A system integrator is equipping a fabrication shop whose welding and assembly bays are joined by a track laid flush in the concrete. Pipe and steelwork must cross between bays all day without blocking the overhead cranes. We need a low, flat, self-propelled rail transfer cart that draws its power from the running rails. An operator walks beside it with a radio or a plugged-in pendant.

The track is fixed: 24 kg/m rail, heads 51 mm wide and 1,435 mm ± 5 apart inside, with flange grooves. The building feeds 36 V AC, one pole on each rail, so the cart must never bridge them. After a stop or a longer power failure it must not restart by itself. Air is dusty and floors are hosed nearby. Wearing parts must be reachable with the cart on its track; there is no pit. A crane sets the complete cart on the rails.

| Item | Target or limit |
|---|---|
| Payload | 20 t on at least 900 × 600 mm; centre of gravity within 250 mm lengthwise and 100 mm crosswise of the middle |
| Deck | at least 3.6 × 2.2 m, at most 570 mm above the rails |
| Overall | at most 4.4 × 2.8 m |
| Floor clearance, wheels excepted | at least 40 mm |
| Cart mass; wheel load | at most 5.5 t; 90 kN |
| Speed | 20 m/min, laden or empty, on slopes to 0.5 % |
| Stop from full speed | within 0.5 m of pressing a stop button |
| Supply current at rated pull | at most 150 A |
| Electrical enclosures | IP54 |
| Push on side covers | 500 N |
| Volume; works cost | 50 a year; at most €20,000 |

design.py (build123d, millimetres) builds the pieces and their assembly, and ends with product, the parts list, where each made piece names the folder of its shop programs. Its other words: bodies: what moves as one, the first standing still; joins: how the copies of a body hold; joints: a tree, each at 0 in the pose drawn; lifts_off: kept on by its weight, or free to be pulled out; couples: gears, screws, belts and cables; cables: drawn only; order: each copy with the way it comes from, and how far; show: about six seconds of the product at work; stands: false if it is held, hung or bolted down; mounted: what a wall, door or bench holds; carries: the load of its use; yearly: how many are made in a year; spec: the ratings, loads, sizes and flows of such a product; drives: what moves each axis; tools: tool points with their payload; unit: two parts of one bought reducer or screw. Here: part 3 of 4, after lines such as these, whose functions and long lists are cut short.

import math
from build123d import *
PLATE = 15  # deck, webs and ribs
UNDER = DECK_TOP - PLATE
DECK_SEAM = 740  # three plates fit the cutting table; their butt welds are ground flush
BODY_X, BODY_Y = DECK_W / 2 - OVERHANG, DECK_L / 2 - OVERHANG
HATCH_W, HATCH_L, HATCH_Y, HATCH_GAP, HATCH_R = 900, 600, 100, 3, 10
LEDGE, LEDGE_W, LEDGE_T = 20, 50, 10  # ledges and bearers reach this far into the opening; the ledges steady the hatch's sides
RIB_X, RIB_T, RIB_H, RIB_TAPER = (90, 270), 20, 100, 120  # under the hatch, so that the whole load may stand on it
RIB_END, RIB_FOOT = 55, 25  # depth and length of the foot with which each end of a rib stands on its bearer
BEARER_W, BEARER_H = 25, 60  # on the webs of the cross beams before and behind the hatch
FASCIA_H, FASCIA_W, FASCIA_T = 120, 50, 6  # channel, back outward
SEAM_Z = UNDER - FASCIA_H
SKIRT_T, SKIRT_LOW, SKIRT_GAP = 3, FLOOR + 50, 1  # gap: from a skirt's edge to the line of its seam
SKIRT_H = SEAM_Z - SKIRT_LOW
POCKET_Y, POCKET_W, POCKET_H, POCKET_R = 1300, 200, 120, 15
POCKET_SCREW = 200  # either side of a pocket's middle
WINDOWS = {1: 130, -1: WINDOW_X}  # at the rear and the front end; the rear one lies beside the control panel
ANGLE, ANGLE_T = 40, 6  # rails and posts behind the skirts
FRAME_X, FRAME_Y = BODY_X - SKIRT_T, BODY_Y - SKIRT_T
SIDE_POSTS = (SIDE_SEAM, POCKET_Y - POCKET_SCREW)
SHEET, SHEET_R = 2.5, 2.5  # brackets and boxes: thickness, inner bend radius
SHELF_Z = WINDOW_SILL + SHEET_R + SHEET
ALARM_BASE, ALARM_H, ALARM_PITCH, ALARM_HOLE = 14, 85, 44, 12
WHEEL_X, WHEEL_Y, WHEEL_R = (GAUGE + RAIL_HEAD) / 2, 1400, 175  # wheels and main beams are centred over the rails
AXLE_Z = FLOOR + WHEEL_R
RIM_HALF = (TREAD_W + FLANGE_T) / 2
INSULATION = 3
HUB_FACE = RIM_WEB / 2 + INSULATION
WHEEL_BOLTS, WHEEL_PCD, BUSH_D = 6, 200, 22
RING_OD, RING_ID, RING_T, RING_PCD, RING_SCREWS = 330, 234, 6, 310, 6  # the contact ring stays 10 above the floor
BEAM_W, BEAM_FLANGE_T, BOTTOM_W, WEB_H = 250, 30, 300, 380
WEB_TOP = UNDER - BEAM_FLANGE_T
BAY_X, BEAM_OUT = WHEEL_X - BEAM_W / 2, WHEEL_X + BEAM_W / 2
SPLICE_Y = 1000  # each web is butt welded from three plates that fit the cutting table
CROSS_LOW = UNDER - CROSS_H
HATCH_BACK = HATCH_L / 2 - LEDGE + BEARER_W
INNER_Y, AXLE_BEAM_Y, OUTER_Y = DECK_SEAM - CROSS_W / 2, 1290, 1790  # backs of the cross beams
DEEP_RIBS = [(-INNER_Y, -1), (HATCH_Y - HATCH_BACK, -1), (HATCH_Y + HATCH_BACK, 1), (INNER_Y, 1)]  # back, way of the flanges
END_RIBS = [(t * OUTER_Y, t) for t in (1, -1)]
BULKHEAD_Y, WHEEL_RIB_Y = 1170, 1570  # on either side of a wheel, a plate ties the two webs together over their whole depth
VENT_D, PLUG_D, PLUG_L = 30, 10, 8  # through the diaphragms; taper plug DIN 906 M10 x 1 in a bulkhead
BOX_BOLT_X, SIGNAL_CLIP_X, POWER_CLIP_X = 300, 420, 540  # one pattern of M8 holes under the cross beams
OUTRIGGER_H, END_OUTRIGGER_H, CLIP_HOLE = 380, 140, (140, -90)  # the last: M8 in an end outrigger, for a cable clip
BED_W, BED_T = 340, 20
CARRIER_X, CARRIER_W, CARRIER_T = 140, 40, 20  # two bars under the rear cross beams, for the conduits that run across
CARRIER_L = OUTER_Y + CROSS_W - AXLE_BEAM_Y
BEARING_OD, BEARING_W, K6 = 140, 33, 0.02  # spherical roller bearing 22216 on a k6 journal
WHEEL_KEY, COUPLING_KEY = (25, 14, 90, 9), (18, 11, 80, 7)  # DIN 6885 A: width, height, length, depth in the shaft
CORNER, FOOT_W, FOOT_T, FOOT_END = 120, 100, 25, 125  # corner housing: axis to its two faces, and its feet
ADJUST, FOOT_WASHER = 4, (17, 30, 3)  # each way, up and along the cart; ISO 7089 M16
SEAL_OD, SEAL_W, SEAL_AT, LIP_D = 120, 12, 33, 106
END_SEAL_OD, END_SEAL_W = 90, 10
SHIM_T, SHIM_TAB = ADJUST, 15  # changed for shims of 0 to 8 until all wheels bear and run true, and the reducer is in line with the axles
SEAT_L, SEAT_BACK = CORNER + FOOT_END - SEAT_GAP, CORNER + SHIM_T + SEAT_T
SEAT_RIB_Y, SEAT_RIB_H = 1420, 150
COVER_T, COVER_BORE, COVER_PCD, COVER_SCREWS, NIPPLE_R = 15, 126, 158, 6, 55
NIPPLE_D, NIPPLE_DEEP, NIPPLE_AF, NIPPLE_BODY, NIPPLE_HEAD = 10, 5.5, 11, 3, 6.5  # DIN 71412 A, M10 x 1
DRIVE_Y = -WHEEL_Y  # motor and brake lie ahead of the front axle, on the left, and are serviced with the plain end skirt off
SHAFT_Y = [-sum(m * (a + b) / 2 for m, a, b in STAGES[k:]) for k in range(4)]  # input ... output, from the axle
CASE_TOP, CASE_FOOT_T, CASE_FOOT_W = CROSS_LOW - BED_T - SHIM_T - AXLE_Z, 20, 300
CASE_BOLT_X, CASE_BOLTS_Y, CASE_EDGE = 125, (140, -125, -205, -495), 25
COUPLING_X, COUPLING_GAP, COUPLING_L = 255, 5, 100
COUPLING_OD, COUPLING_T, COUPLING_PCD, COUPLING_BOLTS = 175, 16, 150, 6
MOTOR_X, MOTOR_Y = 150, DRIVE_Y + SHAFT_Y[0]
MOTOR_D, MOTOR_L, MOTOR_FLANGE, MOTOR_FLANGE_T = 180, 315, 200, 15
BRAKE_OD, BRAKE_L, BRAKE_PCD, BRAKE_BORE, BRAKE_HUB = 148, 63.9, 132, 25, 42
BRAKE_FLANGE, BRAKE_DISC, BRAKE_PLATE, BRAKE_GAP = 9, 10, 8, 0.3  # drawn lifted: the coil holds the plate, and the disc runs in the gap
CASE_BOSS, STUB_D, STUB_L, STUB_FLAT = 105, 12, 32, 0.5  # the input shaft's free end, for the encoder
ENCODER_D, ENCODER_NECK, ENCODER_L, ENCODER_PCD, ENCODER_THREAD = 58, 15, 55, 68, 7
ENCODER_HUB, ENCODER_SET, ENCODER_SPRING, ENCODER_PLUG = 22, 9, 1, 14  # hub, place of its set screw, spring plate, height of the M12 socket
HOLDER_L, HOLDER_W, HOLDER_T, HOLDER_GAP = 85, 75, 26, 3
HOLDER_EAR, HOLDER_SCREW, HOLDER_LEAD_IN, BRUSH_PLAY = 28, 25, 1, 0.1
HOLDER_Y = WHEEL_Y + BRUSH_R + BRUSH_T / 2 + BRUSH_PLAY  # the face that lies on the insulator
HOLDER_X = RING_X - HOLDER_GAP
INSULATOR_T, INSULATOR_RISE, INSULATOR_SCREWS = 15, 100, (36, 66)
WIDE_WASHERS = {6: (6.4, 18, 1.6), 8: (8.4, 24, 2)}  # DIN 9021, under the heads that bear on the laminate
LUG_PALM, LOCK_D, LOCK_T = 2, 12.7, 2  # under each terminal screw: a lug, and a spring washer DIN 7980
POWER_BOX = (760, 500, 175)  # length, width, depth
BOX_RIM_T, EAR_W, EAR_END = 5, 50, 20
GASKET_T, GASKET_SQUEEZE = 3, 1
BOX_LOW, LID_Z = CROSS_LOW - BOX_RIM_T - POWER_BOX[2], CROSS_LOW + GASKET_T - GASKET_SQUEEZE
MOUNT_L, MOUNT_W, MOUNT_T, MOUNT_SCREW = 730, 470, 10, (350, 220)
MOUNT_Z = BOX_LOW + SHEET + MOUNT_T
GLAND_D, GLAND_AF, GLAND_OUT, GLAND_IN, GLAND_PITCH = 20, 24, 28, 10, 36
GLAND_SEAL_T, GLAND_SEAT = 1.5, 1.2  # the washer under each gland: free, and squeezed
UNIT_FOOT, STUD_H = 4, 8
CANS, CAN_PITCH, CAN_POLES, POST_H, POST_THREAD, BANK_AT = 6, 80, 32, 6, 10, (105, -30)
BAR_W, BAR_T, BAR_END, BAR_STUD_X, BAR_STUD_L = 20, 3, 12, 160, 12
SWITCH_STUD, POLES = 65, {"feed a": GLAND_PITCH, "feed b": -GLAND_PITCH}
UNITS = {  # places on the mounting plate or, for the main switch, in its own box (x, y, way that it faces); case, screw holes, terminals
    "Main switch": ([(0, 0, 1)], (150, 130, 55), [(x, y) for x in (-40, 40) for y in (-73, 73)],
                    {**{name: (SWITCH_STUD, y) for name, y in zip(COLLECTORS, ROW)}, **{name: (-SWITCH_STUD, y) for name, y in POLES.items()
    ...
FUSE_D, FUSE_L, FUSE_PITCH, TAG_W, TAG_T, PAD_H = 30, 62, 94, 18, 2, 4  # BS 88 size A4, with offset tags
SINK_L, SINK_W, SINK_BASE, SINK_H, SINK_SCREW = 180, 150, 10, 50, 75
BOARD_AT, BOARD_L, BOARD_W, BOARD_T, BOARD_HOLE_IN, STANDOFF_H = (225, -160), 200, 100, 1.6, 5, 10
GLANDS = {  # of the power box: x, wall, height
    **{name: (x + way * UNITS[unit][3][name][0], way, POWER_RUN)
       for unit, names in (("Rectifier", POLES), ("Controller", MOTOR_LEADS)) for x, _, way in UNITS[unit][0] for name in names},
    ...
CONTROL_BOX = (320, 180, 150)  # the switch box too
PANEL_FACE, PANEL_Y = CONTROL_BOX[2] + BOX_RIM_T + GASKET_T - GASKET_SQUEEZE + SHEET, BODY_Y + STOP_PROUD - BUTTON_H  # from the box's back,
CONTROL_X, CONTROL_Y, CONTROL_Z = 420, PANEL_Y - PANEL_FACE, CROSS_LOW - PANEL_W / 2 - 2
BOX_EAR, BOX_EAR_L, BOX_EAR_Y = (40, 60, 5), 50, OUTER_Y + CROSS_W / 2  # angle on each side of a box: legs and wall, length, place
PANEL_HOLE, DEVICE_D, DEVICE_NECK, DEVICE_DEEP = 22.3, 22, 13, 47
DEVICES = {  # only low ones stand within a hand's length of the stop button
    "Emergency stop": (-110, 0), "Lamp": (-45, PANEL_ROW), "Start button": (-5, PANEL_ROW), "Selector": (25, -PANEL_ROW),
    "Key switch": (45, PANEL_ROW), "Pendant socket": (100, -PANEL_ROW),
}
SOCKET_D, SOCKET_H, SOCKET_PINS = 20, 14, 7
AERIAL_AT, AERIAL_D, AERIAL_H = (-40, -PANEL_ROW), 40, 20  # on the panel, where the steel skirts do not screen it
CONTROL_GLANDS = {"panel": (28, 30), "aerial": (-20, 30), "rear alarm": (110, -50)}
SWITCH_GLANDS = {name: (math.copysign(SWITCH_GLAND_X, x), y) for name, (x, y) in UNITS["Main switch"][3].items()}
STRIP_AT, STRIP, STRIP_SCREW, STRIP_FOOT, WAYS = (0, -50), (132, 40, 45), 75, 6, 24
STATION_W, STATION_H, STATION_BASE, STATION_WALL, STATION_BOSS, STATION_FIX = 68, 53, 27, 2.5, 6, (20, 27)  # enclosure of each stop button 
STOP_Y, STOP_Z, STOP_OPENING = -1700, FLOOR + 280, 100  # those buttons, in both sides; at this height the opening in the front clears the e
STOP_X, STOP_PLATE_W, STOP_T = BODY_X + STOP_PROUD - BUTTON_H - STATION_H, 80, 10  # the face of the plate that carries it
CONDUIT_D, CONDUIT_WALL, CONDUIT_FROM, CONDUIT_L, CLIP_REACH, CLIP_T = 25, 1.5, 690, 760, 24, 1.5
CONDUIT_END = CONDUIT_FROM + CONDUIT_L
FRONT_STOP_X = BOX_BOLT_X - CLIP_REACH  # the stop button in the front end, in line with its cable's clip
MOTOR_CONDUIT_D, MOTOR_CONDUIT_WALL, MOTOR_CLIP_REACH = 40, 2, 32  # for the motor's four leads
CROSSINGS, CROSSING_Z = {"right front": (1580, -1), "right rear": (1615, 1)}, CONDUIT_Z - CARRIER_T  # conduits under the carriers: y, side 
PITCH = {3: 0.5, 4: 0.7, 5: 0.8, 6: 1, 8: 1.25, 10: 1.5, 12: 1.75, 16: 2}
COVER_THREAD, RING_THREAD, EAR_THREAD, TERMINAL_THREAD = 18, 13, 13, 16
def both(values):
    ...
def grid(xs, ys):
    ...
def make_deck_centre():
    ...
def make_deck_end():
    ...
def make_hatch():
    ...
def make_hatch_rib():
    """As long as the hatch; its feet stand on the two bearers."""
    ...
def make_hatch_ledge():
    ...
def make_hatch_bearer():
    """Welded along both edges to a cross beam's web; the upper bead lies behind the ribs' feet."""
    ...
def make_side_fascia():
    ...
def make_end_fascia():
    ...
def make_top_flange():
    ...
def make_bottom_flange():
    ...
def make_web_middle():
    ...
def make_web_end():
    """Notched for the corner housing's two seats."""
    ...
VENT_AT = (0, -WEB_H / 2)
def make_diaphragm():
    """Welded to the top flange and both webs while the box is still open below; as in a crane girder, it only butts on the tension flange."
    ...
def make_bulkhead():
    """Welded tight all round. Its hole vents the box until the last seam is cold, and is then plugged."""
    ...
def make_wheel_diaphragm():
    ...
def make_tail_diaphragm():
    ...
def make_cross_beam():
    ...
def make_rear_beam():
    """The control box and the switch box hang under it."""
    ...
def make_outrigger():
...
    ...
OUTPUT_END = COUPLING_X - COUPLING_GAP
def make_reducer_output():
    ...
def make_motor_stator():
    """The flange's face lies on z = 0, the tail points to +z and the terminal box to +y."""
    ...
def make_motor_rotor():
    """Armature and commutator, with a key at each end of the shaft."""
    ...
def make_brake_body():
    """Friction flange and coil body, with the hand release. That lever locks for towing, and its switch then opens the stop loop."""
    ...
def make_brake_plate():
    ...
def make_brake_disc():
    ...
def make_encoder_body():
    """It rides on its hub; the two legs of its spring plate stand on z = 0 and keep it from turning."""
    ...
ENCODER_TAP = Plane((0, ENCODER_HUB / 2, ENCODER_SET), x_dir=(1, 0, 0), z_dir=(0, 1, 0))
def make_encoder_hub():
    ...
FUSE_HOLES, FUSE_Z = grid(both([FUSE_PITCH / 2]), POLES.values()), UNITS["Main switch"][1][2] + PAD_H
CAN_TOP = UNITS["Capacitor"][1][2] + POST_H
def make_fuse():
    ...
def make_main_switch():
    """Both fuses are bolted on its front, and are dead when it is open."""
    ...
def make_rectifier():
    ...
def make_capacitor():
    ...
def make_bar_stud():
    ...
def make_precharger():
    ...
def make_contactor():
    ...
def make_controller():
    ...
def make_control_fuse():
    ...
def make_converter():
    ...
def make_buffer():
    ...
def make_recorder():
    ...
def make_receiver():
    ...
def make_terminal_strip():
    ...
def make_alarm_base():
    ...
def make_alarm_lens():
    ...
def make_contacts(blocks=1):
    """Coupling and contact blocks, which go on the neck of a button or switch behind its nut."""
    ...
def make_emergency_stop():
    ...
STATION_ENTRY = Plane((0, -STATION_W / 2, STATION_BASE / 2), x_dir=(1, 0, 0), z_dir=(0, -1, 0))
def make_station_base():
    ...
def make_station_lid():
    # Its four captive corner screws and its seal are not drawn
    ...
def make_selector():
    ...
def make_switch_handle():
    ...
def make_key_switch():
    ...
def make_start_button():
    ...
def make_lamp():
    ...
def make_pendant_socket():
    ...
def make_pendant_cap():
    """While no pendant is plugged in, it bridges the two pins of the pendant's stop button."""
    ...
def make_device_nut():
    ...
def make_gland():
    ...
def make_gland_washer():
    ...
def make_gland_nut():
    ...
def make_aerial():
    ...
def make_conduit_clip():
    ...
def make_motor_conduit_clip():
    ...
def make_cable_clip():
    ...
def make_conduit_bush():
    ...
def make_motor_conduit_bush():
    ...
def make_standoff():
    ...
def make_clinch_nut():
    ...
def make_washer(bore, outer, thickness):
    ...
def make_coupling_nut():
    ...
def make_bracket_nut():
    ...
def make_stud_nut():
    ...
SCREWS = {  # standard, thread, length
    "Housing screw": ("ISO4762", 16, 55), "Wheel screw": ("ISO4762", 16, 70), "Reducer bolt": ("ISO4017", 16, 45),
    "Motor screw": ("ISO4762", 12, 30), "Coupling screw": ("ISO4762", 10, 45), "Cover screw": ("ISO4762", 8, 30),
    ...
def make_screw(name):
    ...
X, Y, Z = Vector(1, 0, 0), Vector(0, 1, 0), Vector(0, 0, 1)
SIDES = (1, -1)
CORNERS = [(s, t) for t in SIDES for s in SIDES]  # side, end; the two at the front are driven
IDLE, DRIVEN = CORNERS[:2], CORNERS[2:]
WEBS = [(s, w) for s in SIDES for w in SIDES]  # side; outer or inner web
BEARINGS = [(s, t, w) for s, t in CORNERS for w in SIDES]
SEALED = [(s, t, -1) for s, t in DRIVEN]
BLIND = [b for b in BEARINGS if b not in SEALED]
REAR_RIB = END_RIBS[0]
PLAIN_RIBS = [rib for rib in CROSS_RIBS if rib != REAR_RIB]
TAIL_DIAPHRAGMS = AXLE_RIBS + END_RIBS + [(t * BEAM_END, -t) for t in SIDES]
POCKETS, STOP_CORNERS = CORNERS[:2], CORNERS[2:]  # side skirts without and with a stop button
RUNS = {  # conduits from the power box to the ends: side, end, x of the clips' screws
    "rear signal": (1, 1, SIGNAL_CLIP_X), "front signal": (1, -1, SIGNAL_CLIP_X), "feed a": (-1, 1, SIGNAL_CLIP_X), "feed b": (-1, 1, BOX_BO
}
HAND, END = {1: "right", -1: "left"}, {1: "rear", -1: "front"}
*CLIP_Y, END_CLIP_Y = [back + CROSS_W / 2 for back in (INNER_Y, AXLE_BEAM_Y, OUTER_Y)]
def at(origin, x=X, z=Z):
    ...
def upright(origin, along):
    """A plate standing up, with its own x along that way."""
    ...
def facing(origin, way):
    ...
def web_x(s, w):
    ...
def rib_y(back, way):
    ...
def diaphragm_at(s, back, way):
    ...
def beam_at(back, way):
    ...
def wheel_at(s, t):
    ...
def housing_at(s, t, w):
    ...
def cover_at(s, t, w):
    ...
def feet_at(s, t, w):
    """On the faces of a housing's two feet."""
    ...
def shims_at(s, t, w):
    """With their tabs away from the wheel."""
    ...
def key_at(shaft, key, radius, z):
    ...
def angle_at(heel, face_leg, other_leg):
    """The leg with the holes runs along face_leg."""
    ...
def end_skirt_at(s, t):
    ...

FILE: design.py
def side_skirt_at(s, t):
    return upright((s * (BODY_X - SKIRT_T / 2), 0, SKIRT_LOW), t * Y)


def bracket_at(t):
    return at((WINDOWS[t], t * (BODY_Y + SHEET), SHELF_Z), -t * X)


def holder_at(s, t):
    return at((s * HOLDER_X, t * HOLDER_Y, AXLE_Z), s * X, t * Y)


def terminal_at(s, t, up):
    return at((s * (HOLDER_X - HOLDER_L), t * (HOLDER_Y - TERMINAL_IN), AXLE_Z + up * HOLDER_EAR), t * Y if up > 0 else -Z, -s * X)


def lug_at(s, t, up):
    """The lower one lies on the spring keeper."""
    return terminal_at(s, t, up) * Pos(0, 0, SHEET * (up < 0))


def unit_at(name, k=0):
    x, y, way = UNITS[name][0][k]
    floor = SWITCH * Pos(0, 0, SHEET) if name == "Main switch" else Pos(0, HATCH_Y, MOUNT_Z + SINK_BASE * (name == "Rectifier"))
    return floor * at((x, y, 0), way * X)


def gland_at(name):
    x, t, z = GLANDS[name]
    return facing((x, HATCH_Y + t * POWER_BOX[1] / 2, z), t * Y)


def conduit_along(s, t, clip_x, start, clips, d=CONDUIT_D, reach=CLIP_REACH):
    """Its place under the cross beams, and those of its clips."""
    return facing((s * (clip_x - reach), t * start, CROSS_LOW - d / 2), t * Y), [at((s * clip_x, t * y, CROSS_LOW), -s * X, -Z) for y in clips]


def conduit_across(y, side):
    return facing((-CONDUIT_L / 2, y, CROSSING_Z), X), [at((x, y + side * CLIP_REACH, CROSS_LOW - CARRIER_T), -side * Y, -Z) for x in both([CARRIER_X])]


def conduit_ends(place, length):
    return [place * FLIP, place * Pos(0, 0, length)]


def every(uses):
    return [place for places in uses.values() for place in places]


def behind(places):
    """For the nuts on the other side of a sheet."""
    return [place * Pos(0, 0, -SHEET) * FLIP for place in places]


def spread(place, spots, z=0, turn=Location()):
    return [place * Pos(x, y, z) * turn for x, y in spots]


FLIP = Rot(180, 0, 0)
REDUCER = Pos(0, DRIVE_Y, AXLE_Z)
GEAR_SHAFTS = [facing((0, DRIVE_Y + y, AXLE_Z), -X) for y in SHAFT_Y]
MOTOR, ENCODER = facing((-MOTOR_X, MOTOR_Y, AXLE_Z), -X), facing((CASE_BOSS, MOTOR_Y, AXLE_Z), X)
BRAKE = MOTOR * Pos(0, 0, MOTOR_L)
SET_SCREW = ENCODER * Location(ENCODER_TAP) * Pos(0, 0, (STUB_D - ENCODER_HUB) / 2 - STUB_FLAT + SCREWS["Encoder set screw"][2])  # its tip bears on the flat
COUPLINGS = [facing((s * COUPLING_X, DRIVE_Y, AXLE_Z), way * s * X) for way in SIDES for s in SIDES]  # on the axles, then on the reducer
BOX = Pos(0, HATCH_Y, BOX_LOW)
BOARD = Pos(BOARD_AT[0], HATCH_Y + BOARD_AT[1], MOUNT_Z + STANDOFF_H)
SINK = Pos(SINK_AT[0], HATCH_Y + SINK_AT[1], MOUNT_Z)
BARS = {pole: Pos(BANK_AT[0], HATCH_Y + BANK_AT[1] + y, MOUNT_Z + CAN_TOP) for pole, (_, y) in UNITS["Capacitor"][3].items()}
CONTROL, SWITCH = (at((s * CONTROL_X, CONTROL_Y, CONTROL_Z), -X, Y) for s in SIDES)
PANEL, SWITCH_PANEL = (at((s * CONTROL_X, PANEL_Y, CONTROL_Z), -X, Y) for s in SIDES)
EARS = {s: [angle_at((s * CONTROL_X + w * CONTROL_BOX[0] / 2, BOX_EAR_Y, CROSS_LOW), w * X, -Z) for w in SIDES] for s in SIDES}
ON_PANEL, AERIAL = {name: PANEL * Pos(*spot) for name, spot in DEVICES.items()}, PANEL * Pos(*AERIAL_AT)
STATIONS = {
    **{f"{HAND[s]} stop": at((s * STOP_X, STOP_Y, STOP_Z), s * Y, s * X) for s in SIDES},
    "front stop": at((FRONT_STOP_X, STATION_H - PANEL_Y, STOP_Z), X, -Y),
}
STOP_HEADS = {name: place * Pos(0, 0, STATION_H) for name, place in STATIONS.items()}
STOP_BUTTONS = [ON_PANEL["Emergency stop"], *STOP_HEADS.values()]
FUSE_SEATS = spread(unit_at("Main switch"), FUSE_HOLES, FUSE_Z + TAG_T)
LUG_SEATS = {up: [lug_at(*c, up) * Pos(0, 0, LUG_PALM) for c in CORNERS] for up in SIDES}
TERMINAL_SEATS, KEEPER_SEATS = LUG_SEATS[1] + FUSE_SEATS, LUG_SEATS[-1]
LONG_CONDUITS = {f"{HAND[s]} collector": conduit_along(s, 1, POWER_CLIP_X, -CONDUIT_END, both(CLIP_Y)) for s in SIDES}
SHORT_CONDUITS = {**{name: conduit_along(*way, CONDUIT_FROM, CLIP_Y) for name, way in RUNS.items()}, **{name: conduit_across(*way) for name, way in CROSSINGS.items()}}
CONDUITS = {**LONG_CONDUITS, **SHORT_CONDUITS}
MOTOR_CONDUIT, MOTOR_CLIPS = conduit_along(-1, -1, BOX_BOLT_X, CONDUIT_FROM, CLIP_Y, MOTOR_CONDUIT_D, MOTOR_CLIP_REACH)
CABLE_CLIPS = {
    "front alarm": at((SIGNAL_CLIP_X, -END_CLIP_Y, CROSS_LOW), -X, -Z),
    "front stop": at((BOX_BOLT_X, -END_CLIP_Y, CROSS_LOW), -X, -Z),
    **{f"{HAND[s]} stop": at((s * POWER_CLIP_X, -END_CLIP_Y, CROSS_LOW), Y, -Z) for s in SIDES},
    **{f"{HAND[s]} button": at((s * (BEAM_OUT + CLIP_HOLE[0]), -OUTER_Y, UNDER + CLIP_HOLE[1]), -Z, Y) for s in SIDES},
}

# Places of the small parts, by their use
CONDUIT_CLIPS = {name: clips for name, (_, clips) in CONDUITS.items()}
CONDUIT_BUSHES = {name: conduit_ends(place, 2 * CONDUIT_END if name in LONG_CONDUITS else CONDUIT_L) for name, (place, _) in CONDUITS.items()}
GLAND_PLACES = {
    **{END[t]: [gland_at(name) for name in GLANDS if GLANDS[name][1] == t] for t in SIDES},
    "control": spread(CONTROL, CONTROL_GLANDS.values(), 0, FLIP),
    "switch": spread(SWITCH, SWITCH_GLANDS.values(), 0, FLIP),
    **{name: [place * Location(STATION_ENTRY)] for name, place in STATIONS.items()},
}
GLAND_NUTS = {**{use: behind(places) for use, places in GLAND_PLACES.items() if use not in STATIONS}, "aerial": behind([AERIAL])}
DEVICE_NUTS = {"control": behind(ON_PANEL.values()), "switch": behind([SWITCH_PANEL]), **{name: behind([head]) for name, head in STOP_HEADS.items()}}
CLINCH_NUTS = {
    "Box rim-1": spread(BOX, LID_HOLES, POWER_BOX[2], FLIP),
    "Control box-1": spread(CONTROL, STRIP_HOLES, 0, FLIP),
    "Control rim-1": spread(CONTROL, PANEL_HOLES, CONTROL_BOX[2], FLIP),
    "Switch box-1": spread(SWITCH, SWITCH_HOLES, 0, FLIP),
    "Switch rim-1": spread(SWITCH, PANEL_HOLES, CONTROL_BOX[2], FLIP),
}
LID_SCREWS = {"lid": spread(Pos(0, HATCH_Y), LID_HOLES, LID_Z + SHEET), "control": spread(PANEL, PANEL_HOLES), "switch": spread(SWITCH_PANEL, PANEL_HOLES)}

UNIT_SCREWS = {
    "plate": [p for name, k in ON_PLATE + [("Rectifier", 0)] for p in spread(unit_at(name, k), UNITS[name][2], UNIT_FOOT)],
    "bars": [p for bar in BARS.values() for p in spread(bar, BAR_HOLES, BAR_T)],
    "control": spread(CONTROL, STRIP_HOLES, SHEET + STRIP_FOOT),
    "switch": spread(unit_at("Main switch"), SWITCH_HOLES, UNIT_FOOT),
    **{END[t]: spread(bracket_at(t), grid(both([ALARM_PITCH / 2]), [ALARM_Y]), -SHEET, FLIP) for t in SIDES},
}
BEAM_SCREWS = {
    "conduits": [p * Pos(0, 0, CLIP_T) for p in every(CONDUIT_CLIPS) + MOTOR_CLIPS],
    **{name: [p * Pos(0, 0, CLIP_T)] for name, p in CABLE_CLIPS.items()},
}
BOX_SCREWS = {"power": spread(BOX, BOX_HOLES, POWER_BOX[2], FLIP), "ends": [p * Pos(0, BOX_EAR[0] / 2, BOX_EAR[2]) for p in every(EARS)]}
SKIRT_SCREWS = [
    *[facing((s * x, t * BODY_Y, SKIRT_LOW + z), t * Y) for t in SIDES for s in SIDES for x, z in END_HOLES],
    *[facing((s * BODY_X, y, SKIRT_LOW + z), s * X) for s in SIDES for y, z in MIDDLE_HOLES + [(t * y, z) for t in SIDES for y, z in POCKET_HOLES]],
]
BRACKET_SCREWS = [facing((x, t * (BODY_Y + SHEET), SKIRT_LOW + z), t * Y) for t in SIDES for x, z in BRACKET_HOLES[t]]
HOLDER_SEATS = [p for c in CORNERS for p in spread(holder_at(*c), HOLDER_HOLES, INSULATOR_T)]
INSULATOR_SEATS = [facing((s * (HOLDER_X + x), t * (HOLDER_Y + INSULATOR_T), AXLE_Z + z), t * Y) for s, t in CORNERS for x, z in INSULATOR_HOLES]


def copies(piece, places):
    return [place * piece for place in places]


if __name__ == "__main__":
    screw = {name: make_screw(name) for name in SCREWS}
    wheels, idle, driven = ([wheel_at(*c) for c in corners] for corners in (CORNERS, IDLE, DRIVEN))
    housings = [housing_at(*b) for b in BEARINGS]
    feet = [p for b in BEARINGS for p in feet_at(*b)]
    assembly = Compound(children=[
        *copies(make_rail(), [Pos(s * WHEEL_X, 0, 0) for s in SIDES]),  # Rail
        Pos(0, 0, UNDER + PLATE / 2) * make_deck_centre(),  # Deck centre-1
        *copies(make_deck_end(), [at((0, t * DECK_SEAM, UNDER + PLATE / 2), t * X) for t in SIDES]),  # Deck end
        Pos(0, HATCH_Y, UNDER + PLATE / 2) * make_hatch(),  # Hatch-1
        *copies(make_hatch_rib(), [upright((x, HATCH_Y, UNDER), Y) for x in both(RIB_X)]),  # Hatch rib
        *copies(make_hatch_ledge(), [at((s * (HATCH_W / 2 - LEDGE + LEDGE_W / 2), HATCH_Y, UNDER - LEDGE_T / 2), Y) for s in SIDES]),  # Hatch ledge
        *copies(make_hatch_bearer(), [Pos(0, HATCH_Y + t * (HATCH_BACK - BEARER_W / 2), UNDER - RIB_END - BEARER_H / 2) for t in SIDES]),  # Hatch bearer
        *copies(make_side_fascia(), [at((s * BODY_X, 0, UNDER - FASCIA_H / 2), Y, -s * X) for s in SIDES]),  # Side fascia
        *copies(make_end_fascia(), [at((0, t * BODY_Y, UNDER - FASCIA_H / 2), X, -t * Y) for t in SIDES]),  # End fascia
        *copies(make_top_flange(), [at((s * WHEEL_X, 0, WEB_TOP + BEAM_FLANGE_T / 2), Y) for s in SIDES]),  # Top flange
        *copies(make_bottom_flange(), [at((s * WHEEL_X, 0, WEB_TOP - WEB_H - BEAM_FLANGE_T / 2), Y) for s in SIDES]),  # Bottom flange
        *copies(make_web_middle(), [upright((web_x(s, w), 0, WEB_TOP), Y) for s, w in WEBS]),  # Web middle
        *copies(make_web_end(), [upright((web_x(s, w), t * SPLICE_Y, WEB_TOP), t * Y) for s, t, w in BEARINGS]),  # Web end
        *copies(make_diaphragm(), [diaphragm_at(s, *rib) for s in SIDES for rib in DEEP_RIBS]),  # Diaphragm
        *copies(make_bulkhead(), [diaphragm_at(s, t * BULKHEAD_Y, t) for s, t in CORNERS]),  # Bulkhead
        *copies(make_vent_plug(), [facing((s * WHEEL_X, t * (BULKHEAD_Y + PLATE), WEB_TOP + VENT_AT[1]), t * Y) for s, t in CORNERS]),  # Vent plug
        *copies(make_wheel_diaphragm(), [diaphragm_at(s, t * WHEEL_RIB_Y, t) for s, t in CORNERS]),  # Wheel diaphragm
        *copies(make_tail_diaphragm(), [diaphragm_at(s, *rib) for s in SIDES for rib in TAIL_DIAPHRAGMS]),  # Tail diaphragm
        *copies(make_bearing_seat(), [p * Pos(0, 0, -SHIM_T) for p in feet]),  # Bearing seat
        *copies(make_seat_rib(), [upright((web_x(s, w) + s * w * PLATE / 2, t * SEAT_RIB_Y, AXLE_Z + SEAT_BACK), s * w * X) for s, t, w in BEARINGS]),  # Seat rib
        *copies(make_cross_beam(), [beam_at(*rib) for rib in PLAIN_RIBS]),  # Cross beam
        beam_at(*REAR_RIB) * make_rear_beam(),  # Rear beam-1
        *copies(make_outrigger(), [upright((s * BEAM_OUT, rib_y(*rib), UNDER), s * X) for s in SIDES for rib in DEEP_RIBS]),  # Outrigger
        *copies(make_end_outrigger(), [upright((s * BEAM_OUT, rib_y(*rib), UNDER), s * X) for s in SIDES for rib in END_RIBS]),  # End outrigger
        *copies(make_lifting_lug(), [upright((s * BEAM_OUT, t * POCKET_Y, UNDER), s * X) for s, t in CORNERS]),  # Lifting lug
        Pos(0, DRIVE_Y, CROSS_LOW - BED_T / 2) * make_drive_bed(),  # Drive bed-1
        *copies(make_conduit_carrier(), [at((x, AXLE_BEAM_Y + CARRIER_L / 2, CROSS_LOW - CARRIER_T / 2), Y) for x in both([CARRIER_X])]),  # Conduit carrier
        *copies(make_brush_hanger(), [upright((s * HOLDER_X, t * HANGER_Y, AXLE_Z), s * X) for s, t in CORNERS]),  # Brush hanger
        *copies(make_stop_plate(), [p * Pos(0, 0, -STOP_T / 2) for p in STATIONS.values()]),  # Stop plate
        *copies(make_corner_post(), [angle_at((s * FRAME_X, t * FRAME_Y, SKIRT_LOW + SKIRT_H / 2), -s * X, -t * Y) for s, t in CORNERS]),  # Corner post
        *copies(make_end_rail(), [angle_at((0, t * FRAME_Y, z), way, -t * Y) for z, way in ((SEAM_Z, -Z), (SKIRT_LOW, Z)) for t in SIDES]),  # End rail
        *copies(make_upper_side_rail(), [angle_at((s * FRAME_X, 0, SEAM_Z), -Z, -s * X) for s in SIDES]),  # Upper side rail
        *copies(make_lower_side_rail(), [angle_at((s * FRAME_X, 0, SKIRT_LOW), Z, -s * X) for s in SIDES]),  # Lower side rail
        *copies(make_cleat(), [angle_at((s * FRAME_X, t * (POCKET_Y + POCKET_SCREW), SEAM_Z), -Z, -s * X) for s, t in CORNERS]),  # Cleat
        *copies(make_skirt_post(), [angle_at((s * FRAME_X, t * (y - ANGLE / 2), SKIRT_LOW + SKIRT_H / 2), t * Y, -s * X) for s, t in CORNERS for y in SIDE_POSTS]),  # Skirt post
        *copies(make_skirt_post(), [angle_at((-ANGLE / 2, t * FRAME_Y, SKIRT_LOW + SKIRT_H / 2), X, -t * Y) for t in SIDES]),  # Skirt post
        end_skirt_at(-1, -1) * make_end_skirt(),  # End skirt-1
        end_skirt_at(1, 1) * make_panel_skirt(),  # Panel skirt-1
        end_skirt_at(-1, 1) * make_switch_skirt(),  # Switch skirt-1
        end_skirt_at(1, -1) * make_window_skirt(),  # Window skirt-1
        *copies(make_middle_skirt(), [side_skirt_at(s, 1) for s in SIDES]),  # Middle skirt
        *copies(make_pocket_skirt(), [side_skirt_at(*c) for c in POCKETS]),  # Pocket skirt
        *copies(make_stop_skirt(), [side_skirt_at(*c) for c in STOP_CORNERS]),  # Stop skirt
        *copies(make_alarm_bracket(), [bracket_at(t) for t in SIDES]),  # Alarm bracket
        *copies(make_alarm_base(), [bracket_at(t) * Pos(0, ALARM_Y) for t in SIDES]),  # Alarm base
        *copies(make_alarm_lens(), [bracket_at(t) * Pos(0, ALARM_Y, ALARM_BASE) for t in SIDES]),  # Alarm lens
        *copies(make_bracket_nut(), [p * Pos(0, 0, -SHEET - SKIRT_T) * FLIP for p in BRACKET_SCREWS]),  # Bracket nut
        *copies(screw["Skirt screw"], SKIRT_SCREWS + BRACKET_SCREWS + spread(BOX, MOUNT_HOLES, 0, FLIP)),  # Skirt screw
        *copies(make_wheel_rim(), wheels),  # Wheel rim
        *copies(make_wheel_hub(), wheels),  # Wheel hub
        *copies(make_insulating_sleeve(), wheels),  # Insulating sleeve
        *copies(make_insulating_washer(), [p * Pos(0, 0, w * (HUB_FACE - INSULATION / 2)) for p in wheels for w in SIDES]),  # Insulating washer
        *copies(make_insulating_bush(), [q for p in wheels for q in spread(p, WHEEL_HOLES)]),  # Insulating bush
        *copies(make_clamp_ring(), [p * Pos(0, 0, -HUB_FACE - PLATE / 2) for p in wheels]),  # Clamp ring
        *copies(screw["Wheel screw"], [q for p in wheels for q in spread(p, WHEEL_HOLES, -HUB_FACE - PLATE, FLIP)]),  # Wheel screw
        *copies(make_contact_ring(), [p * Pos(0, 0, -RIM_HALF - RING_T / 2) * FLIP for p in wheels]),  # Contact ring
        *copies(screw["Ring screw"], [q for p in wheels for q in spread(p, RING_HOLES, -RIM_HALF - RING_T, FLIP)]),  # Ring screw
        *copies(make_drive_axle(), driven),  # Drive axle
        *copies(make_idle_axle(), idle),  # Idle axle
        *copies(make_wheel_key(), [key_at(p, *IDLE_KEYS[0]) for p in wheels]),  # Wheel key
        *copies(make_spacer(), wheels),  # Spacer
        *copies(make_bearing_housing(), housings),  # Bearing housing
        *copies(make_housing_seal(), [p * Pos(0, 0, -SEAL_AT) for p in housings]),  # Housing seal
        *copies(make_bearing_outer_ring(), housings),  # Bearing outer ring
        *copies(make_bearing_inner_ring(), housings),  # Bearing inner ring
        *copies(make_circlip(), [p * Pos(0, 0, BEARING_W / 2) for p in housings]),  # Circlip
        *copies(make_blind_cover(), [cover_at(*b) for b in BLIND]),  # Blind cover
        *copies(make_seal_cover(), [cover_at(*b) for b in SEALED]),  # Seal cover
        *copies(make_cover_seal(), [cover_at(*b) * Pos(0, 0, END_SEAL_AT + END_SEAL_W) * FLIP for b in SEALED]),  # Cover seal
        *copies(screw["Cover screw"], [p for b in BEARINGS for p in spread(cover_at(*b), COVER_HOLES, COVER_T)]),  # Cover screw
        *copies(make_grease_nipple(), [cover_at(*b) * Pos(*NIPPLE_AT, COVER_T) for b in BEARINGS]),  # Grease nipple
        *copies(make_housing_shim(), [p for b in BEARINGS for p in shims_at(*b)]),  # Housing shim
        *copies(make_washer(*FOOT_WASHER), [q for p in feet for q in spread(p, SEAT_HOLES, FOOT_T)]),  # Housing washer
        *copies(screw["Housing screw"], [q for p in feet for q in spread(p, SEAT_HOLES, FOOT_T + FOOT_WASHER[2])]),  # Housing screw
        *copies(make_coupling_key(), [key_at(p, *DRIVE_KEYS[1]) for p in driven]),  # Coupling key
        *copies(make_coupling_key(), [key_at(GEAR_SHAFTS[3], COUPLING_KEY, COUPLING_R, s * (OUTPUT_END - COUPLING_L / 2)) for s in SIDES]),  # Coupling key
        *copies(make_coupling_half(), COUPLINGS),  # Coupling half
        *copies(screw["Coupling screw"], [q for p in COUPLINGS[:2] for q in spread(p, COUPLING_HOLES, COUPLING_T)]),  # Coupling screw
        *copies(make_coupling_nut(), [q for p in COUPLINGS[2:] for q in spread(p, COUPLING_HOLES, COUPLING_T)]),  # Coupling nut
        REDUCER * make_reducer_case(),  # Reducer case-1
        GEAR_SHAFTS[0] * make_reducer_input(),  # Reducer input-1
        GEAR_SHAFTS[1] * make_reducer_second_shaft(),  # Reducer second shaft-1
        GEAR_SHAFTS[2] * make_reducer_third_shaft(),  # Reducer third shaft-1
        GEAR_SHAFTS[3] * make_reducer_output(),  # Reducer output-1
        *copies(make_reducer_shim(), [REDUCER * at((s * CASE_BOLT_X, 0, CASE_TOP + SHIM_T / 2), s * X, s * Z) for s in SIDES]),  # Reducer shim
        *copies(screw["Reducer bolt"], spread(REDUCER, BED_HOLES, CASE_TOP - CASE_FOOT_T, FLIP)),  # Reducer bolt
        MOTOR * make_motor_stator(),  # Motor stator-1
        MOTOR * make_motor_rotor(),  # Motor rotor-1
        *copies(screw["Motor screw"], spread(MOTOR, MOTOR_HOLES, MOTOR_FLANGE_T)),  # Motor screw
        BRAKE * make_brake_body(),  # Brake body-1
        BRAKE * Pos(0, 0, BRAKE_FLANGE + BRAKE_GAP / 2) * make_brake_disc(),  # Brake disc-1
        BRAKE * Pos(0, 0, BRAKE_FLANGE + BRAKE_DISC + BRAKE_GAP + BRAKE_PLATE / 2) * make_brake_plate(),  # Brake plate-1
        *copies(screw["Brake screw"], spread(BRAKE, BRAKE_HOLES, BRAKE_L)),  # Brake screw
        ENCODER * make_encoder_body(),  # Encoder body-1
        ENCODER * make_encoder_hub(),  # Encoder hub-1
        SET_SCREW * screw["Encoder set screw"],  # Encoder set screw-1
        *copies(screw["Encoder screw"], spread(ENCODER, ENCODER_HOLES, ENCODER_SPRING)),  # Encoder screw
        *copies(make_brush_holder(), [holder_at(*c) for c in CORNERS]),  # Brush holder
        *copies(make_carbon_brush(), [holder_at(*c) * Pos(HOLDER_GAP, 0, -BRUSH_DEEP / 2) for c in CORNERS]),  # Carbon brush
        *copies(make_brush_spring(), [holder_at(*c) * at((SPRING_SEAT, 0, -BRUSH_DEEP / 2), Z, X) for c in CORNERS]),  # Brush spring
        *copies(make_spring_keeper(), [terminal_at(*c, -1) for c in CORNERS]),  # Spring keeper
        *copies(make_brush_insulator(), [upright((s * HOLDER_X, t * (HOLDER_Y + INSULATOR_T / 2), AXLE_Z), s * X) for s, t in CORNERS]),  # Brush insulator
        *copies(make_washer(*WIDE_WASHERS[6]), HOLDER_SEATS),  # Holder washer
        *copies(screw["Holder screw"], [p * Pos(0, 0, WIDE_WASHERS[6][2]) for p in HOLDER_SEATS]),  # Holder screw
        *copies(make_washer(*WIDE_WASHERS[8]), INSULATOR_SEATS),  # Insulator washer
        *copies(screw["Insulator screw"], [p * Pos(0, 0, WIDE_WASHERS[8][2]) for p in INSULATOR_SEATS]),  # Insulator screw
        *copies(make_cable_lug(), [lug_at(*c, 1) for c in CORNERS]),  # Cable lug
        *copies(make_brush_lug(), [lug_at(*c, -1) for c in CORNERS]),  # Brush lug
        *copies(make_spring_washer(), KEEPER_SEATS + TERMINAL_SEATS),  # Spring washer
        *copies(screw["Terminal screw"], [p * Pos(0, 0, LOCK_T) for p in TERMINAL_SEATS]),  # Terminal screw
        *copies(screw["Keeper screw"], [p * Pos(0, 0, LOCK_T) for p in KEEPER_SEATS]),  # Keeper screw
        *copies(make_long_conduit(), [place for place, _ in LONG_CONDUITS.values()]),  # Long conduit
        *copies(make_conduit(), [place for place, _ in SHORT_CONDUITS.values()]),  # Conduit
        *copies(make_conduit_bush(), every(CONDUIT_BUSHES)),  # Conduit bush
        *copies(make_conduit_clip(), every(CONDUIT_CLIPS)),  # Conduit clip
        MOTOR_CONDUIT * make_motor_conduit(),  # Motor conduit-1
        *copies(make_motor_conduit_bush(), conduit_ends(MOTOR_CONDUIT, CONDUIT_L)),  # Motor conduit bush
        *copies(make_motor_conduit_clip(), MOTOR_CLIPS),  # Motor conduit clip
        *copies(make_cable_clip(), CABLE_CLIPS.values()),  # Cable clip
        *copies(screw["Beam screw"], every(BEAM_SCREWS)),  # Beam screw
        BOX * make_power_box(),  # Power box-1
        Pos(0, HATCH_Y, CROSS_LOW - BOX_RIM_T / 2) * make_box_rim(),  # Box rim-1
        *copies(screw["Box screw"], every(BOX_SCREWS)),  # Box screw
        Pos(0, HATCH_Y, LID_Z - GASKET_T / 2) * make_lid_gasket(),  # Lid gasket-1
        Pos(0, HATCH_Y, LID_Z + SHEET / 2) * make_power_box_lid(),  # Power box lid-1
        Pos(0, HATCH_Y, MOUNT_Z - MOUNT_T / 2) * make_mounting_plate(),  # Mounting plate-1
        SINK * make_heat_sink(),  # Heat sink-1
        unit_at("Rectifier") * make_rectifier(),  # Rectifier-1
        unit_at("Contactor") * make_contactor(),  # Contactor-1
        unit_at("Precharger") * make_precharger(),  # Precharger-1
        *copies(make_capacitor(), [unit_at("Capacitor", k) for k in range(CANS)]),  # Capacitor
        *copies(make_bus_bar(), [bar * Pos(0, 0, BAR_T / 2) for bar in BARS.values()]),  # Bus bar
        *copies(make_bar_stud(), [p for bar in BARS.values() for p in spread(bar, BAR_STUDS)]),  # Bar stud
        *copies(make_stud_nut(), [p for bar in BARS.values() for p in spread(bar, BAR_STUDS, BAR_T)]),  # Stud nut
        unit_at("Controller") * make_controller(),  # Controller-1
        unit_at("Control fuse") * make_control_fuse(),  # Control fuse-1
        unit_at("Converter") * make_converter(),  # Converter-1
        unit_at("Buffer") * make_buffer(),  # Buffer-1
        unit_at("Recorder") * make_recorder(),  # Recorder-1
        unit_at("Receiver") * make_receiver(),  # Receiver-1
        BOARD * make_relay_board(),  # Relay board-1
        *copies(make_standoff(), spread(BOARD, BOARD_HOLES, -STANDOFF_H)),  # Standoff
        *copies(screw["Board screw"], spread(BOARD, BOARD_HOLES, BOARD_T)),  # Board screw
        *copies(screw["Sink screw"], spread(SINK, SINK_HOLES, SINK_BASE)),  # Sink screw
        SWITCH * make_switch_box(),  # Switch box-1
        SWITCH * Pos(0, 0, CONTROL_BOX[2] + BOX_RIM_T / 2) * make_switch_rim(),  # Switch rim-1
        *copies(make_switch_ear(), EARS[-1]),  # Switch ear
        SWITCH_PANEL * Pos(0, 0, -SHEET / 2) * make_switch_panel(),  # Switch panel-1
        unit_at("Main switch") * make_main_switch(),  # Main switch-1
        *copies(make_fuse(), spread(unit_at("Main switch"), grid([0], POLES.values()), FUSE_Z)),  # Fuse
        SWITCH_PANEL * make_switch_handle(),  # Switch handle-1
        CONTROL * make_control_box(),  # Control box-1
        CONTROL * Pos(0, 0, CONTROL_BOX[2] + BOX_RIM_T / 2) * make_control_rim(),  # Control rim-1
        *copies(make_control_ear(), EARS[1]),  # Control ear
        PANEL * Pos(0, 0, -SHEET / 2) * make_control_panel(),  # Control panel-1
        *copies(make_panel_gasket(), [p * Pos(0, 0, -SHEET - GASKET_T / 2) for p in (PANEL, SWITCH_PANEL)]),  # Panel gasket
        CONTROL * Pos(*STRIP_AT, SHEET) * make_terminal_strip(),  # Terminal strip-1
        *copies(make_station_base(), STATIONS.values()),  # Station base
        *copies(make_station_lid(), [p * FLIP for p in STOP_HEADS.values()]),  # Station lid
        *copies(screw["Station screw"], [q for p in STATIONS.values() for q in spread(p, STATION_HOLES, STATION_WALL)]),  # Station screw
        *copies(make_emergency_stop(), STOP_BUTTONS),  # Emergency stop
        *copies(make_contacts(), STOP_BUTTONS),  # Stop contacts
        ON_PANEL["Key switch"] * make_key_switch(),  # Key switch-1
        ON_PANEL["Key switch"] * make_contacts(),  # Key contacts-1
        ON_PANEL["Start button"] * make_start_button(),  # Start button-1
        ON_PANEL["Start button"] * make_contacts(),  # Start contacts-1
        ON_PANEL["Selector"] * make_selector(),  # Selector-1
        ON_PANEL["Selector"] * make_contacts(3),  # Selector contacts-1

        ON_PANEL["Lamp"] * make_lamp(),  # Lamp-1
        ON_PANEL["Pendant socket"] * make_pendant_socket(),  # Pendant socket-1
        ON_PANEL["Pendant socket"] * make_pendant_cap(),  # Pendant cap-1
        AERIAL * make_aerial(),  # Aerial-1
        *copies(make_device_nut(), every(DEVICE_NUTS)),  # Device nut
        *copies(make_gland(), [p * Pos(0, 0, GLAND_SEAT) for p in every(GLAND_PLACES)]),  # Gland
        *copies(make_gland_washer(), [p * Pos(0, 0, (GLAND_SEAT - GLAND_SEAL_T) / 2) for p in every(GLAND_PLACES)]),  # Gland washer
        *copies(make_gland_nut(), every(GLAND_NUTS)),  # Gland nut
        *copies(make_clinch_nut(), every(CLINCH_NUTS)),  # Clinch nut
        *copies(screw["Lid screw"], every(LID_SCREWS)),  # Lid screw
        *copies(screw["Unit screw"], every(UNIT_SCREWS)),  # Unit screw
    ])


# ================================================================ product: pieces
YELLOW, STEEL = "#ffab00 paint", "mild steel S235"
WELDED = ["Deck centre", "Deck end", "Hatch ledge", "Hatch bearer", "Side fascia", "End fascia", "Top flange", "Bottom flange", "Web middle", "Web end",
          "Diaphragm", "Bulkhead", "Wheel diaphragm", "Tail diaphragm", "Bearing seat", "Seat rib", "Cross beam", "Rear beam", "Outrigger", "End outrigger",
          "Lifting lug", "Drive bed", "Conduit carrier", "Brush hanger", "Stop plate", *ANGLES]
SKIRTS = ["End skirt", "Panel skirt", "Switch skirt", "Window skirt", "Middle skirt", "Pocket skirt", "Stop skirt"]
LAMINATE = ("phenolic laminate", "#8a5428 plastic")
MADE = {
    **{name: (STEEL, YELLOW) for name in WELDED + SKIRTS + ["Hatch"]},
    # What carries the payload over the hatch, and all cross beams, since they are sawn from one stock
    **{name: ("steel S355", YELLOW) for name in ("Hatch rib", "Hatch bearer", "Cross beam", "Rear beam")},
    **{name: ("steel DC01", "light grey paint") for name in ("Power box lid", "Control box", "Control panel", "Switch panel")},
    **{name: (STEEL, "light grey paint") for name in ("Control rim", "Control ear")},
    # What a single core of the AC supply passes through is not magnetic
    **{name: ("aluminium 5052-H32", "light grey paint") for name in ("Power box", "Box rim", "Switch box", "Switch rim")},
    "Switch ear": ("aluminium 6063-T6", "light grey paint"),
    **{name: ("aluminium 6063-T6", "aluminium") for name in ("Conduit", "Long conduit", "Motor conduit")},
    **{name: LAMINATE for name in ("Insulating sleeve", "Insulating washer", "Insulating bush", "Brush insulator")},
    **{name: ("steel C45", "dark grey paint") for name in ("Blind cover", "Seal cover")},
    **{name: ("alloy steel 42CrMo4", "steel") for name in ("Drive axle", "Idle axle")},
    "Alarm bracket": ("steel DC01", "#1478c8 paint"),
    "Wheel rim": ("alloy steel 42CrMo4", "steel"),
    "Wheel hub": ("steel C45", "#a8281e paint"),
    "Clamp ring": (STEEL, "#a8281e paint"),
    "Spacer": ("steel C45", "steel"),
    "Contact ring": ("brass C260", "brass"),
    "Bearing housing": ("ductile iron", "dark grey paint"),
    "Brush holder": ("brass C360", "brass"),
    "Brush spring": ("stainless steel 304", "stainless steel"),
    "Spring keeper": ("brass C260", "brass"),
    **{name: ("foam", "black rubber") for name in ("Lid gasket", "Panel gasket")},
    "Bus bar": ("copper", "tin"),
    "Mounting plate": ("aluminium 6061-T6", "aluminium"),
    "Heat sink": ("aluminium 6063-T6", "aluminium"),
    "Relay board": ("FR4", "green"),
    **{name: (STEEL, "zinc steel") for name in ("Reducer shim", "Housing shim")},
}


def bought(name, material, finish, grams, *threads, **more):
    return {"bought": name, "material": material, "finish": finish, "grams": grams, **({"threads": list(threads)} if threads else {}), **more}


def thread(male, d, start, end, spot=(0, 0), pitch=None):
    return {"male": male, "d": d, "pitch": pitch or PITCH[d], "from": [*spot, start], "to": [*spot, end]}


def thread_under(mouth, d, depth, pitch=None):
    """A tapped hole under the origin of a plane."""
    return {"male": False, "d": d, "pitch": pitch or PITCH[d], "from": list(mouth.origin), "to": list(mouth.offset(-depth).origin)}


REDUCER_NAME = "helical reducer for flat carts, 3 stages, 82.4 : 1, 2100 N m rated, 4200 N m peak, two output ends, input shaft with a free end"
MOTOR_NAME = "series-wound DC traction motor 36 V 2.2 kW 1500 rpm 72 A, four leads, flange FF215"
BRAKE_NAME = "spring-applied brake 32 N m, 24 V 40 W, bore 25, with flange, locking hand release and its switch, 1 NC, 3 A"
ENCODER_NAME = "incremental encoder 58 mm, hollow shaft 12, 64 pulses on two tracks, 10 to 30 V 1 W, M12 socket, IP65"
BEARING_NAME = "spherical roller bearing 22216, 80 x 140 x 33"
ALARM_NAME = "sound-and-light alarm 24 V 3 W, 70 mm, red, with two M5 inserts"
STOP_NAME = "emergency stop button 22 mm, 40 mm head, twist release, 1 NC, 3 A, IP65"
KEY_NAME = "panel key switch 22 mm, 2 positions, maintained, 1 NO, 3 A, IP65"
START_NAME = "industrial push button 22 mm, momentary, 1 NO, 3 A, IP65"
SELECTOR_NAME = "panel selector switch 22 mm, 2 positions, maintained, 2 NO + 1 NC, 3 A, IP65"
STATION_NAME = "push-button enclosure 68 x 68 x 53, one 22 mm hole, M20 entry, IP65"
CONTROLLER_NAME = ("series motor speed controller with encoder input and field-reversing contactors, 24 to 60 V in, 36 V out at most, holds 0 to 1500 rpm, "
                   "trips at 1650 rpm or on loss of pulses, plug braking, 200 A peak, 100 A continuous")
ENTRY_THREAD = thread_under(STATION_ENTRY, GLAND_D, STATION_BOSS, 1.5)
DEVICE_THREAD, GLAND_THREAD = thread(True, DEVICE_D, 0, -DEVICE_NECK, pitch=1.5), thread(True, GLAND_D, 0, -GLAND_IN, pitch=1.5)
CASE_THREADS = [
    *[thread_under(Plane((-MOTOR_X, SHAFT_Y[0] + y, z), z_dir=-X), 12, PAD_T) for z, y in MOTOR_HOLES],
    *[thread_under(Plane((CASE_BOSS, SHAFT_Y[0] + y, z), z_dir=X), 3, ENCODER_THREAD) for z, y in ENCODER_HOLES],
]
BOUGHT = {
    "Rail": bought("light rail P24, 24 kg/m, 7 m", "steel C45", "#6b5f57 steel", 171000),
    "Reducer case": bought(REDUCER_NAME, "cast iron", "#2a5d9f paint", 95000, *CASE_THREADS),
    "Reducer input": bought(REDUCER_NAME, "case-hardening steel 16MnCr5", "steel", 1400),
    "Reducer second shaft": bought(REDUCER_NAME, "case-hardening steel 16MnCr5", "steel", 4100),
    "Reducer third shaft": bought(REDUCER_NAME, "case-hardening steel 16MnCr5", "steel", 8500),
    "Reducer output": bought(REDUCER_NAME, "alloy steel 42CrMo4", "steel", 28700),
    "Motor stator": bought(MOTOR_NAME, STEEL, "#30343a paint", 32000, *[thread(False, 6, MOTOR_L, MOTOR_L - 20, p) for p in BRAKE_HOLES]),
    "Motor rotor": bought(MOTOR_NAME, "steel C45", "copper", 15000),
    "Brake body": bought(BRAKE_NAME, STEEL, "zinc steel", 4600),
    "Brake plate": bought(BRAKE_NAME, STEEL, "blackened steel", 950),
    "Brake disc": bought(BRAKE_NAME, "steel hub, aluminium disc with linings", "black", 420),
    "Encoder body": bought(ENCODER_NAME, "aluminium", "aluminium", 230),
    "Encoder hub": bought(ENCODER_NAME, "stainless steel 304", "stainless steel", 65, thread_under(ENCODER_TAP, 4, (ENCODER_HUB - STUB_D) / 2)),
    "Coupling half": bought("half of a crowned gear coupling, 2800 N m, bore 65", "steel C45", "blackened steel", 6900),
    "Bearing outer ring": bought(BEARING_NAME, "bearing steel 100Cr6", "steel", 800),
    "Bearing inner ring": bought(BEARING_NAME, "bearing steel 100Cr6", "steel", 1250),
    "Housing seal": bought("rotary shaft seal 100 x 120 x 12, type A, nbr", "rubber NBR", "black rubber", 91),
    "Cover seal": bought("rotary shaft seal 70 x 90 x 10, type A, nbr", "rubber NBR", "black rubber", 55),
    "Circlip": bought("shaft circlip DIN 471 80 x 2.5, groove 76.5 x 2.65", "spring steel", "blackened steel", 28),
    "Wheel key": bought("parallel key DIN 6885 A 25 x 14 x 90", "steel C45", "steel", 230),
    "Coupling key": bought("parallel key DIN 6885 A 18 x 11 x 80", "steel C45", "steel", 118),
    "Grease nipple": bought("grease nipple M10x1, DIN 71412 A, straight", "zinc steel", "zinc steel", 6.1, thread(True, NIPPLE_D, -NIPPLE_DEEP, 0, pitch=1)),
    "Vent plug": bought("taper screw plug DIN906 M10x1, steel, hexagon socket 5", STEEL, "blackened steel", 3.9, {**thread(True, PLUG_D, 0, -PLUG_L, pitch=1), "taper": "1:16"}),
    "Carbon brush": bought("copper-graphite carbon brush 20 x 40 x 40, 95 A, with lead", "graphite", "#403a3a", 110),
    "Cable lug": bought("bare ring terminal 25 mm2, M8", "copper", "tin", 6.6),
    "Brush lug": bought("bare ring terminal 10 mm2, M8", "copper", "tin", 3.4),
    "Spring washer": bought("spring lock washer M8, DIN 7980, square section, 8.1 x 12.7 x 2", "zinc steel", "zinc steel", 1),
    "Fuse": bought("fuse link 125 A 415 V, BS 88 size A4, bolted tags", "ceramic", "white plastic", 170),
    "Main switch": bought("main switch for two BS 88 fuses, 2 poles, 160 A, with terminal barrier and shaft for a door handle", "PA6-GF30 V0", "dark grey plastic", 1500,
                          *[thread(False, 8, FUSE_Z, FUSE_Z - TERMINAL_THREAD, p) for p in FUSE_HOLES]),
    "Switch handle": bought("door handle for a main switch, 22 mm mounting, for three padlocks, IP65", "PA6", "#c0281e plastic", 90, DEVICE_THREAD),
    "Rectifier": bought("bridge rectifier module 200 A 400 V", "PBT-GF30 V0", "black plastic", 260),
    "Capacitor": bought("electrolytic capacitor 33000 uF 80 V, 18 A of ripple at 100 Hz, M5 terminals, with foot clamp", "aluminium", "#23408e plastic", 520,
                        *[thread(False, 5, CAN_TOP, CAN_TOP - POST_THREAD, p) for p in UNITS["Capacitor"][3].values()]),
    "Precharger": bought("precharge unit to 80 V, 2.2 ohm 50 W, 24 V control, with bleed resistor, weld check and contactor output", "aluminium", "black", 350),
    "Contactor": bought("DC contactor 200 A, coil 24 V 12 W", "PA6-GF30 V0", "dark grey plastic", 720),
    "Controller": bought(CONTROLLER_NAME, "aluminium", "black", 2400),
    "Control fuse": bought("fuse 10 A 80 V in its covered holder", "PBT-GF30 V0", "black plastic", 45),
    "Converter": bought("isolated converter 24 to 48 V AC in, 24 V 6 A DC out", "aluminium", "aluminium", 520),
    "Buffer": bought("capacitor buffer module 24 V 20 A, 4 A s", "aluminium", "aluminium", 740),
    "Recorder": bought("travel recorder 24 V 2 W", "ABS V0", "dark grey plastic", 180),
    "Receiver": bought("radio remote receiver 24 V 3 W, 100 m, with stop and start relays", "PA6-GF30", "#e8c020 plastic", 550),
    "Aerial": bought("low panel aerial 433 MHz, 40 mm, M20, IP65", "PA6", "black plastic", 45, GLAND_THREAD),
    "Terminal strip": bought("row of 24 terminal blocks, 2.5 mm2, on a mounting foot", "PA6 V0", "grey plastic", 120),
    "Alarm base": bought(ALARM_NAME, "ABS", "black plastic", 70, *[thread(False, 5, 0, ALARM_BASE - 2, (x, 0)) for x in both([ALARM_PITCH / 2])]),
    "Alarm lens": bought(ALARM_NAME, "PC", "#7a1c2a plastic", 48),
    "Emergency stop": bought(STOP_NAME, "PA6", "red plastic", 28, DEVICE_THREAD),
    "Key switch": bought(KEY_NAME, "PA6", "chrome", 43, DEVICE_THREAD),
    "Start button": bought(START_NAME, "PA6", "green plastic", 18, DEVICE_THREAD),
    **{piece: bought(name, "PA6", "grey plastic", 17) for piece, name in (("Stop contacts", STOP_NAME), ("Key contacts", KEY_NAME), ("Start contacts", START_NAME))},
    "Selector": bought(SELECTOR_NAME, "PA6", "black plastic", 19, DEVICE_THREAD),
    "Selector contacts": bought(SELECTOR_NAME, "PA6", "grey plastic", 42),
    "Station base": bought(STATION_NAME, "ABS", "grey plastic", 60, ENTRY_THREAD),
    "Station lid": bought(STATION_NAME, "ABS", "yellow plastic", 40),
    "Lamp": bought("signal lamp 22 mm, LED, 24 V, IP65", "PC", "white plastic", 18, DEVICE_THREAD),
    "Pendant socket": bought("panel socket 22 mm, 7 pins, keyed, 7 A, IP65", "zinc", "nickel", 30, DEVICE_THREAD, thread(True, SOCKET_D, 3, SOCKET_H, pitch=1)),
    "Pendant cap": bought("bridging plug for a 7-pin panel socket, 7 A", "zinc", "nickel", 30, thread(False, SOCKET_D, 5, SOCKET_H, pitch=1)),
    "Device nut": bought("panel nut M22 x 1.5", "PA6", "black plastic", 3, thread(False, DEVICE_D, 0, 6, pitch=1.5)),
    "Gland": bought("cable gland M20 x 1.5, cable 6 to 12 mm, nylon", "PA6", "black plastic", 12, GLAND_THREAD),
    "Gland washer": bought("flat sealing washer for an M20 gland, 20 x 24 x 1.5, nbr", "rubber NBR", "black rubber", 0.3),
    "Gland nut": bought("gland locknut M20 x 1.5", "PA6", "black plastic", 2, thread(False, GLAND_D, 0, 6, pitch=1.5)),
    "Conduit clip": bought("one-hole conduit clip 25 mm, aluminium", "aluminium", "aluminium", 6),
    "Cable clip": bought("one-hole cable clip 6 mm, for M8", "zinc steel", "zinc steel", 10),
    "Conduit bush": bought("conduit end bush 25 mm", "rubber EPDM", "black rubber", 3),
    "Motor conduit clip": bought("one-hole conduit clip 40 mm, aluminium", "aluminium", "aluminium", 9),
    "Motor conduit bush": bought("conduit end bush 40 mm", "rubber EPDM", "black rubber", 5),
    "Standoff": bought("hexagon standoff M3 x 10, male and female", "brass C360", "brass", 2, thread(True, 3, 0, -6), thread(False, 3, STANDOFF_H, STANDOFF_H - 7)),
    "Holder washer": bought("wide washer DIN 9021 M6, 18 x 1.6", "zinc steel", "zinc steel", 2.8),
    "Insulator washer": bought("wide washer DIN 9021 M8, 24 x 2", "zinc steel", "zinc steel", 6.2),
    "Housing washer": {"bought": "ISO7089 M16"},
    "Clinch nut": {"bought": "CLINCH M5"},
    "Coupling nut": {"bought": "ISO7040 M10"},
    "Bracket nut": {"bought": "ISO4032 M6"},
    "Bar stud": {"bought": f"STUD M6x{BAR_STUD_L}"},
    "Stud nut": {"bought": "ISO4032 M6"},
    **{name: {"bought": f"{standard} M{d}x{length}"} for name, (standard, d, length) in SCREWS.items()},
}


# ================================================================ product: bodies and joins
def run(piece, count, after=0):
    """Names of so many copies, following the copy numbered after."""
    return [f"{piece}-{after + k + 1}" for k in range(count)]


def of(piece, places, place, each=1):
    """Names of the copies at one of the places."""
    return run(piece, each, places.index(place) * each)


def one(piece, places, place):
    return of(piece, places, place)[0]


def used(piece, uses, use):
    """Names of the copies that serve one of the uses."""
    return run(piece, len(uses[use]), sum(map(len, list(uses.values())[:list(uses).index(use)])))


def conduit_of(name):
    return one("Long conduit", list(LONG_CONDUITS), name) if name in LONG_CONDUITS else one("Conduit", list(SHORT_CONDUITS), name)


def beam_of(rib):
    return "Rear beam-1" if rib == REAR_RIB else one("Cross beam", PLAIN_RIBS, rib)


def diaphragms_of(s):
    """Those of one main beam, each with the y at which it stands."""
    kinds = (("Diaphragm", DEEP_RIBS), ("Tail diaphragm", TAIL_DIAPHRAGMS))
    return [*[(name, y) for piece, ribs in kinds for name, (y, _) in zip(of(piece, SIDES, s, len(ribs)), ribs)],
            *[(one(piece, CORNERS, (s, t)), t * y) for piece, y in (("Bulkhead", BULKHEAD_Y), ("Wheel diaphragm", WHEEL_RIB_Y)) for t in SIDES]]


def web_at(s, w, y):
    return one("Web middle", WEBS, (s, w)) if abs(y) < SPLICE_Y else one("Web end", BEARINGS, (s, 1 if y > 0 else -1, w))


def axle_of(c):
    return one("Drive axle", DRIVEN, c) if c in DRIVEN else one("Idle axle", IDLE, c)


def deck_over(y):
    return "Deck centre-1" if abs(y) < DECK_SEAM else one("Deck end", SIDES, 1 if y > 0 else -1)


def turning(c):
    """All that turns with the wheel at corner c."""
    counts = {"Wheel rim": 1, "Wheel hub": 1, "Insulating sleeve": 1, "Insulating washer": 2, "Insulating bush": WHEEL_BOLTS, "Clamp ring": 1, "Wheel screw": WHEEL_BOLTS,
              "Contact ring": 1, "Ring screw": RING_SCREWS, "Wheel key": 1, "Spacer": 1, "Bearing inner ring": 2, "Circlip": 2}
    return [axle_of(c)] + [name for piece, each in counts.items() for name in of(piece, CORNERS, c, each)]


BODIES = {
    "track": run("Rail", 2),
    "drive axle": [*turning(DRIVEN[0]), *turning(DRIVEN[1]), "Reducer output-1", *run("Coupling half", 4), *run("Coupling key", 4),
                   *run("Coupling screw", 2 * COUPLING_BOLTS), *run("Coupling nut", 2 * COUPLING_BOLTS)],
    "right idle wheel": turning(IDLE[0]),
    "left idle wheel": turning(IDLE[1]),
    "third shaft": ["Reducer third shaft-1"],
    "second shaft": ["Reducer second shaft-1"],
    "motor": ["Motor rotor-1", "Reducer input-1", "Brake disc-1", "Encoder hub-1", "Encoder set screw-1"],
}
HATCH_BEAMS = [beam_of((HATCH_Y + t * HATCH_BACK, t)) for t in SIDES]
HATCH_RIBS = run("Hatch rib", 2 * len(RIB_X))
